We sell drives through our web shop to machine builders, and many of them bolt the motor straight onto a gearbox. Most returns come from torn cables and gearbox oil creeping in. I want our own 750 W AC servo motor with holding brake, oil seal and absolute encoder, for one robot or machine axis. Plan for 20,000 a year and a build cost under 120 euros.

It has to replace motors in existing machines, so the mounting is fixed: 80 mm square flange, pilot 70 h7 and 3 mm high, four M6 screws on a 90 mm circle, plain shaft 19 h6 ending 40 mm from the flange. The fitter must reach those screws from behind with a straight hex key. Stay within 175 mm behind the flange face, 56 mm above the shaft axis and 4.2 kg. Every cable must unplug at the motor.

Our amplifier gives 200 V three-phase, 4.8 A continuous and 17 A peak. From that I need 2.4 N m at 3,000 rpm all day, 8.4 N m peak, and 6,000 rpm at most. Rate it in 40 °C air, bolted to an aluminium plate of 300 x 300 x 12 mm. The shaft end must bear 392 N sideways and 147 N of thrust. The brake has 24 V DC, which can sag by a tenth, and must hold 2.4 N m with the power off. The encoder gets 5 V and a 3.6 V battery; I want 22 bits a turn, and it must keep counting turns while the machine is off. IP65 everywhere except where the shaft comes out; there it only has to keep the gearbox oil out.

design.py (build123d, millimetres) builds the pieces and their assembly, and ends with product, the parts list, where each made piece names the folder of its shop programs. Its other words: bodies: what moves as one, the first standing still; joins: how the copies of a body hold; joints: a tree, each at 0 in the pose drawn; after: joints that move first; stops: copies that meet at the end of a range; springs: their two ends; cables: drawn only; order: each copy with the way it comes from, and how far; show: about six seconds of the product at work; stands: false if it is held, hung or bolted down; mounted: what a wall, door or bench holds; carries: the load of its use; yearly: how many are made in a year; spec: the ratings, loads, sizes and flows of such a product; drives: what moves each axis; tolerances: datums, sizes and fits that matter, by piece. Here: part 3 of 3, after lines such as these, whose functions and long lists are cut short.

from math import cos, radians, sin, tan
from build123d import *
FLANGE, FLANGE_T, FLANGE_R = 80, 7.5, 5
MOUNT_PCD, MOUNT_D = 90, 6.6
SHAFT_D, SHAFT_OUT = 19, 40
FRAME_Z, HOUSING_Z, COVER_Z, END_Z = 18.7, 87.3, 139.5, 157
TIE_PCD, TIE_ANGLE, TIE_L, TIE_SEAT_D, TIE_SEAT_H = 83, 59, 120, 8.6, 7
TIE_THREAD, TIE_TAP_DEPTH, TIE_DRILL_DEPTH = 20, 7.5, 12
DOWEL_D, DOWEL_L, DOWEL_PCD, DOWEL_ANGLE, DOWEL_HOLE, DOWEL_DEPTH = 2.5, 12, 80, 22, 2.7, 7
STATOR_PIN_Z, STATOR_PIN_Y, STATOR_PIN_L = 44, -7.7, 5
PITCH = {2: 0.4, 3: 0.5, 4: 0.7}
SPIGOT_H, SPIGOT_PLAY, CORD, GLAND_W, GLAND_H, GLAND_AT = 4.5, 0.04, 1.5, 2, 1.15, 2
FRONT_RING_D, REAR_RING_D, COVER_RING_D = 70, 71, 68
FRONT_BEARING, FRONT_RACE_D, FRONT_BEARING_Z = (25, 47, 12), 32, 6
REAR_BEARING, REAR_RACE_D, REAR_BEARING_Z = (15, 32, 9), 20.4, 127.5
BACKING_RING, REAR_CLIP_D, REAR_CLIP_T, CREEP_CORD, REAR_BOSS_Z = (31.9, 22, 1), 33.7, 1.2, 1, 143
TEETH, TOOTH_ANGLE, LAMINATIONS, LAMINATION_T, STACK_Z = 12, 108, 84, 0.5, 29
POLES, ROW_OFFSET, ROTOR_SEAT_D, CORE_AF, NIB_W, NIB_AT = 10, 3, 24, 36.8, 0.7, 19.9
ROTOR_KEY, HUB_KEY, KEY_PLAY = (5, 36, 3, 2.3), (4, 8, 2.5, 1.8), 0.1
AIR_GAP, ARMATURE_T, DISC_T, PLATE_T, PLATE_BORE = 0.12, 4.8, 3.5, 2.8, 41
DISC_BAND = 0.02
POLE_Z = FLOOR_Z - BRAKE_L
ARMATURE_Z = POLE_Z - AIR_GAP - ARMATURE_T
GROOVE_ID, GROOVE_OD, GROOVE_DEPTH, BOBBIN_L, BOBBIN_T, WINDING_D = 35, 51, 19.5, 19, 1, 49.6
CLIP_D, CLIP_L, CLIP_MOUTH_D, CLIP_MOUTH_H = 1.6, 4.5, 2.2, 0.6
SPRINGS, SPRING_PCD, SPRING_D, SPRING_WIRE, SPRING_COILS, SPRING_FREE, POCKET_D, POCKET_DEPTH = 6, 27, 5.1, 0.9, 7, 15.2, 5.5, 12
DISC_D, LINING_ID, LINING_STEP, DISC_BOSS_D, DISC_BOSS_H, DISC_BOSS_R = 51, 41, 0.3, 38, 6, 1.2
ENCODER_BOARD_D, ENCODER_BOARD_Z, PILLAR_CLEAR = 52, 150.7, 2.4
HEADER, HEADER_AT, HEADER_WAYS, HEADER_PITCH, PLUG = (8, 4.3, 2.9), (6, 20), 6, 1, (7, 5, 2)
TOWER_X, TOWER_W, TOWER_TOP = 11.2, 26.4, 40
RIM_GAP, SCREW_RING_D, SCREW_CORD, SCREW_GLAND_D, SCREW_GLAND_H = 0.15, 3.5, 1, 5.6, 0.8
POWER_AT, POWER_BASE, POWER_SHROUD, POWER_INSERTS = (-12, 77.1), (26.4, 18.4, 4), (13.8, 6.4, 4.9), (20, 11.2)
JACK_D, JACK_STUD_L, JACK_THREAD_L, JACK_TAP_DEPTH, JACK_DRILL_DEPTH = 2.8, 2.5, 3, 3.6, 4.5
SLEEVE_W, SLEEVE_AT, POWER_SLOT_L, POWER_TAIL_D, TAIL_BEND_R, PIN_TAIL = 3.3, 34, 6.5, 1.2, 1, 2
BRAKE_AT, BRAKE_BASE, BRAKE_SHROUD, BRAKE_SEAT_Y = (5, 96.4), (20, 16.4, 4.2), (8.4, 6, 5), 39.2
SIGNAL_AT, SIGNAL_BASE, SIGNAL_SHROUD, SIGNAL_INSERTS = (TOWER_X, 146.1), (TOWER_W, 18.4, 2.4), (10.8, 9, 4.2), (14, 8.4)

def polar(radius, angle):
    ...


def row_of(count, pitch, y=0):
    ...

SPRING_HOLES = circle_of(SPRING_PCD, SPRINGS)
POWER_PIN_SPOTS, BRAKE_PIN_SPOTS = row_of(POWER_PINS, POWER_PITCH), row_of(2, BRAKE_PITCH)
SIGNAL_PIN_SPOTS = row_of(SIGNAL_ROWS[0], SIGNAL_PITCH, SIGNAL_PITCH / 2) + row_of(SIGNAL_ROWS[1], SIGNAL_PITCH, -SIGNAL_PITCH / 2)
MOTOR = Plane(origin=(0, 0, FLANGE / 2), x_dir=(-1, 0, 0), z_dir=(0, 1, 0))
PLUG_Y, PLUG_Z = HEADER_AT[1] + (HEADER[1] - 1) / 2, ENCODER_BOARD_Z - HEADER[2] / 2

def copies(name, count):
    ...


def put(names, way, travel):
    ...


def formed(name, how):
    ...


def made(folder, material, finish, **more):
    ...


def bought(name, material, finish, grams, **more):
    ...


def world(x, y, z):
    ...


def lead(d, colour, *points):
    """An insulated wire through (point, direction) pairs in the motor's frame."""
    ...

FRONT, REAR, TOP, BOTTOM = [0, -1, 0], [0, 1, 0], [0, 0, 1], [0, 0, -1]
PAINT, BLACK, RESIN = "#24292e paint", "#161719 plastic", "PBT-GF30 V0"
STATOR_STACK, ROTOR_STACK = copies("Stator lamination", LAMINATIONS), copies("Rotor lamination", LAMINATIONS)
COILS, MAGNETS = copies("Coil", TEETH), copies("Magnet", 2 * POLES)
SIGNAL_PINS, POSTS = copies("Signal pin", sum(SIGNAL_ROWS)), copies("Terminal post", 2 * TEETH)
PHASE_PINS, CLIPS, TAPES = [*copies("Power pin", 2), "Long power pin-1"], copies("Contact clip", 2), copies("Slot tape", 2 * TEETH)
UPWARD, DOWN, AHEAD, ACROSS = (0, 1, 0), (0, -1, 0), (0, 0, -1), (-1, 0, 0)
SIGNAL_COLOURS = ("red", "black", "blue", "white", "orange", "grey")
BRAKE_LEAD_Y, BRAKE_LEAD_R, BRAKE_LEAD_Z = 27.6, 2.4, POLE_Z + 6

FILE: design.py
LOOP_X, LOOP_PITCH, LOOP_Y, LOOP_Z, WINDOW_EXIT = 12.9, 0.7, 8, 153.6, (33, 147.5)


def brake_lead(x):
    """A sleeved end of the coil. It runs under the terminal block to its clip's tail, and is soldered and glued before the block goes in."""
    winding = ((WINDING_D / 2) ** 2 - x ** 2) ** 0.5
    return lead(0.6, "blue", ((x, winding, BRAKE_LEAD_Z), UPWARD), ((x, BRAKE_LEAD_Y, BRAKE_LEAD_Z - BRAKE_LEAD_R), AHEAD),
                ((x, BRAKE_LEAD_Y, BRAKE_AT[1] + CLIP_D / 2), AHEAD))


def signal_lead(way, colour):
    """A loop behind the board, away from the disc, lets the cover stand 50 mm off while the plug goes in. Way 1 takes the outermost loop."""
    k = HEADER_WAYS - way
    x, y = sorted(SIGNAL_PIN_SPOTS)[k - HEADER_WAYS]
    pin, out, back = SIGNAL_AT[0] + x, LOOP_X + k * LOOP_PITCH, HEADER_AT[0] - row_of(HEADER_WAYS, HEADER_PITCH)[k][0]
    rim, bend = ENCODER_BOARD_D / 2, (LOOP_Z - PLUG_Z) / 2
    return lead(0.6, colour, ((pin, TOWER_TOP - PIN_TAIL, SIGNAL_AT[1] - y), DOWN), ((pin, *WINDOW_EXIT), DOWN),
                ((out, HEADER_AT[1], LOOP_Z), DOWN), ((out, LOOP_Y, LOOP_Z), DOWN), (((out + back) / 2, LOOP_Y - (out - back) / 2, LOOP_Z), ACROSS),
                ((back, LOOP_Y, LOOP_Z), UPWARD), ((back, rim, LOOP_Z), UPWARD), ((back, rim + bend, PLUG_Z + bend), AHEAD),
                ((back, rim, PLUG_Z), DOWN), ((back, PLUG_Y + PLUG[1] / 2, PLUG_Z), DOWN))


brake_leads = [brake_lead(BRAKE_AT[0] + x) for x, _ in BRAKE_PIN_SPOTS]
signal_leads = [signal_lead(way, colour) for way, colour in enumerate(SIGNAL_COLOURS, 1)]

product = {
    "name": "750 W AC servo motor with brake and oil seal",
    "yearly": 20000,
    "pieces": {
        "Front bracket": made("front_bracket", "aluminium A380", "aluminium"),
        "Stator frame": made("stator_frame", "aluminium 6063-T6", PAINT),
        "Brake housing": made("brake_housing", "aluminium A380", PAINT),
        "Encoder cover": made("encoder_cover", RESIN, "#1f2225 plastic"),
        "Label": made("label", "PET", "white plastic"),
        "Shaft": made("shaft", "steel C45", "steel"),
        "Balance plate": made("balance_plate", "brass C260", "brass"),
        "Rotor lamination": made("rotor_lamination", "electrical steel M400-50A", "steel"),
        "Stator lamination": made("stator_lamination", "electrical steel M400-50A", "steel"),
        "Front insulator": made("front_insulator", RESIN, "#e6e0cc plastic"),
        "Rear insulator": made("rear_insulator", RESIN, "#e6e0cc plastic"),
        "Connection board": made("connection_board", "FR4", "green plastic"),
        "Magnet body": made("magnet_body", "sintered steel", "zinc steel"),
        "Brake bobbin": made("brake_bobbin", RESIN, "#e6e0cc plastic"),
        "Terminal block": made("terminal_block", RESIN, "#e6e0cc plastic"),
        "Brake spring": made("brake_spring", "spring steel", "steel"),
        "Armature": made("armature", "mild steel S235", "zinc steel"),
        "Friction disc": made("friction_disc", "bakelite", "#5a4632 plastic"),
        "Fixed plate": made("fixed_plate", "steel DC01", "zinc steel"),
        "Spacer": made("spacer", "sintered steel", "steel"),
        "Brake hub": made("brake_hub", "sintered steel", "steel"),
        "Encoder base": made("encoder_base", RESIN, BLACK),
        "Encoder hub": made("encoder_hub", "aluminium 6061-T6", "aluminium"),
        "Encoder board": made("encoder_board", "FR4", "green plastic"),
        "Power socket": made("power_socket", RESIN, BLACK),
        "Brake socket": made("brake_socket", RESIN, BLACK),
        "Encoder socket": made("encoder_socket", RESIN, BLACK),
        "Socket gasket": made("socket_gasket", "foam", "black rubber"),
        "Power gasket": made("power_gasket", "rubber FKM", "#33383c rubber"),
        "Earth tab": made("earth_tab", "brass C260", "tin"),
        "Coil": bought("enamelled copper wire 0.71 mm class F, 0.78 over the enamel, wound as a motor coil of 42 turns, 0.2 ohm", "copper", "copper", 16.5),
        "Brake coil": bought("enamelled copper wire 0.25 mm, wound as a brake coil of 1200 turns, 24 V 10 W", "copper", "copper", 70),
        "Potting": bought("epoxy potting resin, mineral filled, class F", "epoxy", "#3a342c plastic", 78),
        "Slot tape": bought("self-adhesive polyimide insulating tape 40 x 0.06, class H", "polyimide", "#c8781e plastic", 0.06),
        "Terminal post": bought("tinned terminal pin 1 x 8", "brass", "tin", 0.05),
        "Magnet": bought("NdFeB magnet segment N48UH 11 x 3 x 21, nickel plated", "steel", "nickel", 4.2),
        "Magnet binding": bought("glass fibre banding tape 0.2 mm, resin impregnated", "glass fibre", "#d8cfa0 plastic", 6),
        "Front bearing outer ring": {"bought": "BEARING 6005"},
        "Front bearing inner ring": {"bought": "BEARING 6005"},
        "Rear bearing outer ring": {"bought": "BEARING 6002"},
        "Rear bearing inner ring": {"bought": "BEARING 6002"},
        "Bore circlip": bought("circlip DIN 472 47 x 1.75", "spring steel", "blackened steel", 7, flexible=True),
        "Shaft circlip": bought("circlip DIN 471 25 x 1.2", "spring steel", "blackened steel", 2, flexible=True),
        "Rear circlip": bought("circlip DIN 472 32 x 1.2", "spring steel", "blackened steel", 2.2, flexible=True),
        "Hub circlip": bought("circlip DIN 471 18 x 1.2", "spring steel", "blackened steel", 1.1, flexible=True),
        "Backing ring": bought("shim ring DIN 988 22x32x1", "steel", "steel", 3.3),
        "Dowel": {"bought": f"ISO2338 {DOWEL_D}x{DOWEL_L}"},
        "Stator pin": {"bought": f"ISO2338 {DOWEL_D}x{STATOR_PIN_L}"},
        "Wave spring": bought("wave spring washer 26.5 x 31.5 x 0.4, 60 N at 2 mm", "spring steel", "steel", 0.8, flexible=True),
        "Rotor key": bought(f"parallel key DIN 6885 A 5x5x{ROTOR_KEY[1]}", "steel C45", "steel", 7),
        "Hub key": bought(f"parallel key DIN 6885 A 4x4x{HUB_KEY[1]}", "steel C45", "steel", 0.9),
        "Oil seal": bought("radial shaft seal 24x38x5 FKM with garter spring", "rubber FKM", "black rubber", 6),
        "Front O-ring": {"bought": f"ORING {FRONT_RING_D}x{CORD}", "material": "rubber FKM"},
        "Rear O-ring": {"bought": f"ORING {REAR_RING_D}x{CORD}", "material": "rubber FKM"},
        "Cover O-ring": {"bought": f"ORING {COVER_RING_D}x{CORD}", "material": "rubber FKM"},
        "Screw O-ring": {"bought": f"ORING {SCREW_RING_D}x{SCREW_CORD}", "material": "rubber FKM"},
        "Bearing O-ring": {"bought": f"ORING {REAR_BEARING[1]}x{CREEP_CORD}", "material": "rubber FKM"},
        "Code disc": bought("glass code disc 26 x 10 x 1, reflective chrome tracks for 22 bit absolute", "glass", "chrome", 1.1),
        "Counting magnet": bought("ferrite ring magnet 14 x 10 x 1.5, two poles", "ferrite", "dark grey plastic", 0.6),
        "Optical sensor": bought("reflective optical encoder chip, 22 bit absolute, 5 V, QFN-32", "epoxy", "black plastic", 0.1),
        "Board header": bought("header of the JST SH pattern, 6 ways, side entry, rated to 105 C", "PA6", "#e6e0cc plastic", 0.1),
        "Lead plug": bought("plug of the JST SH pattern, 6 ways, with crimped contacts, rated to 105 C", "PBT-GF30", "white plastic", 0.1),
        "Power pin": bought("gold-plated right-angle contact pin 1.5 mm, 250 V 9 A", "brass", "gold", 0.25),
        "Long power pin": bought("gold-plated right-angle contact pin 1.5 mm, long tail, 250 V 9 A", "brass", "gold", 0.28),
        "Earth pin": bought("gold-plated nail-head contact pin 1.5 mm, 9 A", "brass", "gold", 0.15),
        "Brake pin": bought("gold-plated contact pin 1 mm, 3 A", "brass", "gold", 0.13),
        "Contact clip": bought("gold-plated pin receptacle for 1 mm pins, 3 A", "brass", "gold", 0.05),
        "Signal pin": bought("gold-plated contact pin 0.6 mm, 1 A", "brass", "gold", 0.02),

        "Jack screw": bought("slotted connector jack screw M2 x 4 with an M2 x 2.5 stud", "steel", "nickel", 0.2,
                             threads=[{"male": True, "d": 2, "pitch": PITCH[2], "from": [0, 0, 0], "to": [0, 0, -JACK_STUD_L]},
                                      {"male": False, "d": 2, "pitch": PITCH[2], "from": [0, 0, POWER_BASE[2]], "to": [0, 0, POWER_BASE[2] - JACK_THREAD_L]}]),
        "Insert": {"bought": "INSERT M2x3"},
        # Tightened to 1.9 kN; the hot aluminium adds 2 kN, which makes half the yield of this class
        "Tie screw": bought(f"through bolt M4x{TIE_L} class 10.9, low hexagon socket head", "steel", "zinc steel", 12.6,
                            threads=[{"male": True, "d": 4, "pitch": PITCH[4], "from": [0, 0, TIE_THREAD - TIE_L], "to": [0, 0, -TIE_L]}]),
        "Cover screw": {"bought": "ISO7045 M3x8", "finish": "zinc steel"},
        "Base screw": {"bought": "ISO7045 M3x8", "finish": "zinc steel"},
        "Centre screw": {"bought": "ISO7045 M3x8", "finish": "zinc steel"},
        "Earth screw": {"bought": "ISO7380 M3x6", "finish": "zinc steel"},
        "Plate screw": {"bought": "ISO7380 M3x16"},
        "Brake screw": {"bought": "ISO4762 M3x10"},
        "Board screw": {"bought": "TAPPING 2.2x6.5"},
        "Socket screw": {"bought": "ISO7045 M2x8", "finish": "zinc steel"},
        "Spring washer": bought("spring washer DIN 127 B for M2", "spring steel", "zinc steel", 0.03),
        "Earth washer": bought("serrated lock washer DIN 6798 J for M3", "spring steel", "zinc steel", 0.05),
    },
    "bodies": {
        "housing": [],
        # The friction disc also floats along its splines, by up to the air gap
        "rotor": ["Shaft-1", "Rotor key-1", "Hub key-1", *copies("Balance plate", 2), *ROTOR_STACK, *MAGNETS, "Magnet binding-1",
                  "Brake hub-1", "Friction disc-1", "Front bearing inner ring-1", "Rear bearing inner ring-1", "Shaft circlip-1", "Hub circlip-1",
                  "Encoder hub-1", "Code disc-1", "Counting magnet-1", "Centre screw-1"],
        "armature": ["Armature-1"],
    },
    "joins": [
        # The laminations carry a bonding varnish and go in as baked packs; they are joined and put one by one here
        *[[a, b, "glue"] for stack in (STATOR_STACK, ROTOR_STACK) for a, b in zip(stack, stack[1:])],
        *[[lamination, "Stator frame-1", "press"] for lamination in STATOR_STACK],
        *[[name, "Stator frame-1", "press"] for name in copies("Dowel", 2) + copies("Stator pin", 2)],
        *[[lamination, "Shaft-1", "press"] for lamination in ROTOR_STACK],
        *[[name, "Shaft-1", "press"] for name in (*copies("Balance plate", 2), "Brake hub-1", "Front bearing inner ring-1", "Rear bearing inner ring-1")],
        *[[name, f"Balance plate-{1 + k // POLES}", "glue"] for k, name in enumerate(MAGNETS)],
        *[["Magnet binding-1", name, "glue"] for name in MAGNETS],
        *[[tape, STATOR_STACK[LAMINATIONS // 2], "glue"] for tape in TAPES],
        *[[coil, f"{end} insulator-{k}", "tie"] for k, coil in enumerate(COILS, 1) for end in ("Front", "Rear")],
        *[[post, COILS[k // 2], "solder"] for k, post in enumerate(POSTS)],
        *[[name, "Connection board-1", "solder"] for name in POSTS + PHASE_PINS],
        *[["Potting-1", name, "glue"] for name in ("Stator frame-1", "Power socket-1", "Connection board-1", *PHASE_PINS, *COILS)],
        ["Oil seal-1", "Front bracket-1", "press"],
        ["Bore circlip-1", "Front bracket-1", "snap"],
        ["Rear circlip-1", "Brake housing-1", "snap"],
        *[[name, "Shaft-1", "snap"] for name in ("Shaft circlip-1", "Hub circlip-1")],
        ["Brake coil-1", "Brake bobbin-1", "linked"],
        ["Brake bobbin-1", "Magnet body-1", "glue"],
        ["Terminal block-1", "Magnet body-1", "glue"],
        ["Code disc-1", "Encoder hub-1", "glue"],
        ["Counting magnet-1", "Encoder hub-1", "glue"],
        ["Optical sensor-1", "Encoder board-1", "solder"],
        ["Board header-1", "Encoder board-1", "solder"],
        # The plug has a friction lock
        ["Lead plug-1", "Board header-1", "press"],
        # An ultrasonic shear weld, 1.6 mm deep all round
        ["Encoder socket-1", "Encoder cover-1", "weld"],
        ["Earth tab-1", "Earth pin-1", "solder"],
        # Each contact is bedded in resin, which holds it and seals its hole
        *[[post, f"Rear insulator-{1 + k // 2}", "glue"] for k, post in enumerate(POSTS)],
        *[[name, "Terminal block-1", "glue"] for name in CLIPS],
        *[[name, "Power socket-1", "glue"] for name in (*PHASE_PINS, "Earth pin-1")],
        *[[name, "Brake socket-1", "glue"] for name in copies("Brake pin", 2)],
        *[[name, "Encoder socket-1", "glue"] for name in SIGNAL_PINS],
        # The inserts are knurled and melted in
        *[[name, "Encoder socket-1", "press"] for name in copies("Insert", 4)],
        *[[name, "Stator frame-1", "glue"] for name in copies("Label", 2)],
        # Thread locker on every screw in metal that has no spring washer
        ["Centre screw-1", "Shaft-1", "glue"],
        *[[name, "Stator frame-1", "glue"] for name in copies("Jack screw", 4)],
        *[[name, "Front bracket-1", "glue"] for name in copies("Tie screw", 4)],
        *[[name, "Magnet body-1", "glue"] for name in copies("Plate screw", 3) + copies("Brake screw", 3)],
        *[[name, "Brake housing-1", "glue"] for name in copies("Base screw", 2) + copies("Cover screw", 4)],
    ],
    "joints": [
        {"name": "brake", "type": "slide", "on": "housing", "moves": "armature", "at": world(0, 0, ARMATURE_Z), "axis": REAR, "range": [0, AIR_GAP]},
        {"name": "shaft", "type": "hinge", "on": "housing", "moves": "rotor", "at": world(0, 0, FRONT_BEARING_Z), "axis": FRONT, "after": {"brake": AIR_GAP}},
    ],
    "stops": [{"joint": "brake", "at": 0, "between": ["Armature-1", "Friction disc-1"]},
              {"joint": "brake", "at": AIR_GAP, "between": ["Armature-1", "Magnet body-1"]}],
    "springs": [{"copy": f"Brake spring-{k}", "from": ["housing", world(*spot, POLE_Z + POCKET_DEPTH)], "to": ["armature", world(*spot, POLE_Z - AIR_GAP)]}
                for k, spot in enumerate(SPRING_HOLES, 1)],
    "drives": [
        # With warm magnets, 4.8 A give 2.7 N m and 17 A give 8.4 N m. The rated torque holds to 3000 rpm;
        # at the top speed of 6000 rpm the coils induce 210 V, and the amplifier weakens the field
        {"joint": "shaft", "by": ["Coil-1", "Magnet-1"], "rated": 2.4, "peak": 8.4, "speed": 36000, "brake": True},
    ],
    "cables": brake_leads + signal_leads,
    "order": [
        # The motor is built on its shaft, whose drive end stands in the nest, so no pressing force passes through a bearing's balls
        put("Shaft-1", REAR, 10),
        put("Balance plate-1", REAR, 120),
        put("Rotor key-1", TOP, 20),
        *[put(name, REAR, 120) for name in ROTOR_STACK],
        put("Balance plate-2", REAR, 80),
        *[put(name, list(Vector(world(*polar(1, 90 + 360 * k / POLES), 0)) - MOTOR.origin), 10) for k, name in enumerate(MAGNETS)],
        formed("Magnet binding-1", "wound"),
        put("Hub key-1", TOP, 20),
        put("Brake hub-1", REAR, 65),
        put("Hub circlip-1", REAR, 55),
        {"group": "bracket", "steps": [
            put("Front bracket-1", FRONT, 30),
            put(["Front bearing outer ring-1", "Front bearing inner ring-1"], REAR, 20),
            put("Bore circlip-1", REAR, 8),
            put("Front O-ring-1", REAR, 6)]},
        # For this one press the shaft stands on its rear shoulder, and a sleeve through the seal's bore pushes the inner ring
        put("@bracket", FRONT, 70),
        put("Shaft circlip-1", FRONT, 50),
        {"group": "stator", "steps": [
            *[put(name, REAR, 5) for name in STATOR_STACK],
            put(TAPES, FRONT, 45),
            put(copies("Front insulator", TEETH), FRONT, 25),
            put(copies("Rear insulator", TEETH), REAR, 25),
            put(POSTS, REAR, 10),
            # The core is opened for the winding, and then closed and welded; the coils are wound in their closed places here
            *[formed(name, "wound") for name in COILS],
            {"group": "frame", "steps": [
                put("Stator frame-1", FRONT, 10),
                put("Dowel-1", FRONT, 10),
                put("Dowel-2", REAR, 10),
                put("Stator pin-1", [-1, 0, 0], 10),
                put("Stator pin-2", [1, 0, 0], 10)]},
            put("@frame", FRONT, 75),
            {"group": "earth", "steps": [put("Earth pin-1", TOP, 10), put("Earth tab-1", TOP, 12)]},
            put("@earth", TOP, 10),
            put("Earth washer-1", TOP, 10),
            put("Earth screw-1", TOP, 12),
            {"group": "power socket", "steps": [
                put("Power socket-1", TOP, 10),
                put(PHASE_PINS, BOTTOM, 20),
                put("Power gasket-1", BOTTOM, 20)]},
            put("@power socket", TOP, 16),
            put(copies("Jack screw", 4), TOP, 12),
            # All 27 joints are soldered from the open end; every hole in the frame is shut before the pour
            put("Connection board-1", REAR, 16),
            formed("Potting-1", "poured")]},
        put("@stator", REAR, 130),
        {"group": "brake housing", "steps": [
            put("Brake housing-1", REAR, 10),
            {"group": "brake", "steps": [
                put("Magnet body-1", FRONT, 10),
                {"group": "brake coil", "steps": [put("Brake bobbin-1", FRONT, 10), formed("Brake coil-1", "wound")]},
                put("@brake coil", FRONT, 20),
                {"group": "terminal block", "steps": [put("Terminal block-1", TOP, 10), put(CLIPS, TOP, 10)]},
                put("@terminal block", TOP, 10),
                put(copies("Brake spring", SPRINGS), FRONT, 15),
                put("Armature-1", FRONT, 10),
                put(copies("Spacer", 3), FRONT, 10),
                # The disc is centred on a mandrel, and the springs keep it there
                put("Friction disc-1", FRONT, 10),
                put("Fixed plate-1", FRONT, 10),
                put(copies("Plate screw", 3), FRONT, 20)]},
            put("@brake", FRONT, 50),
            put(copies("Brake screw", 3), REAR, 25),
            put("Socket gasket-1", TOP, 10),
            {"group": "brake socket", "steps": [put("Brake socket-1", TOP, 10), put(copies("Brake pin", 2), TOP, 25)]},
            # Its stem enters the housing first, and leads the pins into the clips
            put("@brake socket", TOP, 14),
            put(copies("Spring washer", 2), TOP, 10),
            put(copies("Socket screw", 2), TOP, 16),
            # All O-rings are greased
            put("Rear O-ring-1", FRONT, 6),
            put("Bearing O-ring-1", REAR, 14),
            put("Cover O-ring-1", REAR, 6)]},
        # The shaft is turned until the chamfered splines drop in, while the joint still stands 7 mm open
        put("@brake housing", REAR, 65),
        put(copies("Tie screw", 4), REAR, 135),
        # It is pressed by its inner ring, against the nest under the shaft's drive end
        put(["Rear bearing outer ring-1", "Rear bearing inner ring-1"], REAR, 20),
        put("Wave spring-1", REAR, 12),
        put("Backing ring-1", REAR, 10),
        put("Rear circlip-1", REAR, 8),
        put("Encoder base-1", REAR, 10),
        put(copies("Base screw", 2), REAR, 20),
        # The disc is centred on its tracks, under a microscope, before its glue sets
        {"group": "code wheel", "steps": [put("Encoder hub-1", REAR, 10), put("Code disc-1", REAR, 10), put("Counting magnet-1", REAR, 10)]},
        put("@code wheel", REAR, 15),
        put("Centre screw-1", REAR, 15),
        {"group": "encoder board", "steps": [put("Encoder board-1", REAR, 10), put(["Optical sensor-1", "Board header-1"], FRONT, 10)]},
        put("@encoder board", REAR, 10),
        # The motor is then turned against a master encoder; the run-out error and the offset to the poles are stored on the board
        put(copies("Board screw", 3), REAR, 10),
        put(copies("Screw O-ring", 4), REAR, 10),
        put("Lead plug-1", TOP, 20),
        {"group": "cover", "steps": [
            put("Encoder socket-1", TOP, 10),
            put(copies("Insert", 4), TOP, 10),
            put(SIGNAL_PINS, TOP, 15),
            put("Encoder cover-1", BOTTOM, 10)]},
        put("@cover", REAR, 20),
        put(copies("Cover screw", 4), REAR, 22),
        put("Oil seal-1", FRONT, 45),
        put("Label-1", [-1, 0, 0], 5),
        put("Label-2", [1, 0, 0], 5),
    ],
    "show": [
        {"move": {"brake": AIR_GAP}, "seconds": 0.5},
        {"move": {"shaft": 1080}, "seconds": 2.5},
        {"move": {"shaft": 990}, "seconds": 0.7},
        {"move": {"shaft": 0}, "seconds": 2},
        {"move": {"brake": 0}, "seconds": 0.5},
    ],
    # The disc's thickness sets the brake's air gap
    "tolerances": {"Friction disc": {"datums": [[(LINING_ID + DISC_D) / 4, 0, 0]],
                                     "features": [{"at": [(LINING_ID + DISC_D) / 4, 0, DISC_T], "place": DISC_BAND}]}},
    "carries": [{"on": ["Shaft-1"], "newtons": 392}],
    "spec": {
        "size": [FLANGE, SHAFT_OUT + END_Z, None], "grams": 3800, "volts": 200, "watts": 750, "ip": 65,
        "mates": [["Front bracket-1", f"PCD {MOUNT_PCD}"]],
        "loads": [{"on": "Shaft-1", "newtons": 392, "way": [0, 0, -1], "at": world(0, 0, -SHAFT_OUT)},
                  {"on": "Shaft-1", "newtons": 147, "way": REAR, "at": world(0, 0, -SHAFT_OUT)},
                  {"joint": "shaft", "newton_metres": 8.4}],
    },
    "stands": False,
    "mounted": ["Front bracket-1"],
}
